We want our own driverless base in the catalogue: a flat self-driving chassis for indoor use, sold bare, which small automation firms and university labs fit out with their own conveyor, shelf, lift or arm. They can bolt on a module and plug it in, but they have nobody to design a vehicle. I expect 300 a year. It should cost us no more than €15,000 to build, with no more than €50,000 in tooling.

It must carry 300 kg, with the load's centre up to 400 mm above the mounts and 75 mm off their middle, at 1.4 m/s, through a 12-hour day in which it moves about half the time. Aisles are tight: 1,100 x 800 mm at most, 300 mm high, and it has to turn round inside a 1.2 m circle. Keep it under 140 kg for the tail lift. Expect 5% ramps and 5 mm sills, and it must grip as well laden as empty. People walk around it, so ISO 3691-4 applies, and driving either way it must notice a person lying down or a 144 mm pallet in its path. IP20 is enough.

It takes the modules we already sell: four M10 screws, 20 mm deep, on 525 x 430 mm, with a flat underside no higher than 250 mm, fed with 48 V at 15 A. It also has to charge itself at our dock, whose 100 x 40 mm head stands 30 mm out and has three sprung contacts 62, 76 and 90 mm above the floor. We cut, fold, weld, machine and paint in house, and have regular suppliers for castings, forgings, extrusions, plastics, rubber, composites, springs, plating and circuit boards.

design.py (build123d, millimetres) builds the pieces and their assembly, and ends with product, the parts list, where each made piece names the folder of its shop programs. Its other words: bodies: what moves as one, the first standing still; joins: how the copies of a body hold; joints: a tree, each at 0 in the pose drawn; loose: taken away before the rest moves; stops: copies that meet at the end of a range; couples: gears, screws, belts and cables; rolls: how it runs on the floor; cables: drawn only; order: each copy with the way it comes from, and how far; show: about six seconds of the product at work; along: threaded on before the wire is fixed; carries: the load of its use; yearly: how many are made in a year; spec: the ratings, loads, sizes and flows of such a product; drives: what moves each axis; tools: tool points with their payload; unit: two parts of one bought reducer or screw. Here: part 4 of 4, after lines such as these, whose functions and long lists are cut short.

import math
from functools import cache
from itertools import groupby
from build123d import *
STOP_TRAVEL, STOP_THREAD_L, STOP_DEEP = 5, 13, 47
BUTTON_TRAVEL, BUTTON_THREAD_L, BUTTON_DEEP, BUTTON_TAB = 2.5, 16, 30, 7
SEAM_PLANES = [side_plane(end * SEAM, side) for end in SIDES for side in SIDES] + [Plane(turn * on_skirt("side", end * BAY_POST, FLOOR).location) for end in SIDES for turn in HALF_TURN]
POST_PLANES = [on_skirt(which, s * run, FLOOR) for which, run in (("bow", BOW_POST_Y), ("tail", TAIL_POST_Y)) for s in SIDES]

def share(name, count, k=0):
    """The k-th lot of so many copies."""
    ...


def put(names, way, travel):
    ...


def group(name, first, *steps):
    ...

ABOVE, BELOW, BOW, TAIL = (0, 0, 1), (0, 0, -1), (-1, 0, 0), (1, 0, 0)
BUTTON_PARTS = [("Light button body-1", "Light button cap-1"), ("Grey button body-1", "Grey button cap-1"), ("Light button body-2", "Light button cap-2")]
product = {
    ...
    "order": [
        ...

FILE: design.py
        *[put(share("Skirt screw", 4, k), plane.z_dir, 15) for k, plane in enumerate(SEAM_PLANES)],
        *[put(share("Skirt screw", 2, 2 * len(SEAM_PLANES) + k), plane.z_dir, 15) for k, plane in enumerate(POST_PLANES)],
        put(share("Shell rest", 4), ABOVE, 15), put("Top shell-1", ABOVE, 140), put(share("Shell washer", 8), ABOVE, 15), put(share("Shell screw", 8), ABOVE, 20),
        put("Hatch seal-1", ABOVE, 15), put("Deck-1", ABOVE, 30), put(share("Deck screw", 4), ABOVE, 25),
        group("panel", "Operator panel-1", put(["Module port-1", "Port lid-1"], ABOVE, 35), put(share("Port screw", 4), BELOW, 20),
              put(["Stop button body-1", "Stop button head-1"], ABOVE, 20), put("Stop button nut-1", BELOW, 20), put("Stop button contacts-1", BELOW, 20),
              *[put(list(parts), ABOVE, 45) for parts in BUTTON_PARTS], put(share("Button nut", 3), BELOW, 45)),
        put("@panel", ABOVE, 50), put(share("Panel screw", 2), ABOVE, 20),
    ],
    "show": [
        {"move": {"power button": BUTTON_TRAVEL}, "seconds": 0.2},
        {"move": {"power button": 0}, "light": True, "seconds": 0.2},
        {"move": {"reset button": BUTTON_TRAVEL}, "seconds": 0.2},
        {"move": {"reset button": 0}, "seconds": 0.2},
        {"move": {"roll": 900}, "seconds": 1.8},
        {"move": {f"caster {k} swivel": 180 for k in range(1, 5)}, "seconds": 0.8},
        {"move": {"roll": 0}, "seconds": 1.8},
        {"move": {"stop button": STOP_TRAVEL}, "seconds": 0.4},
    ],
}
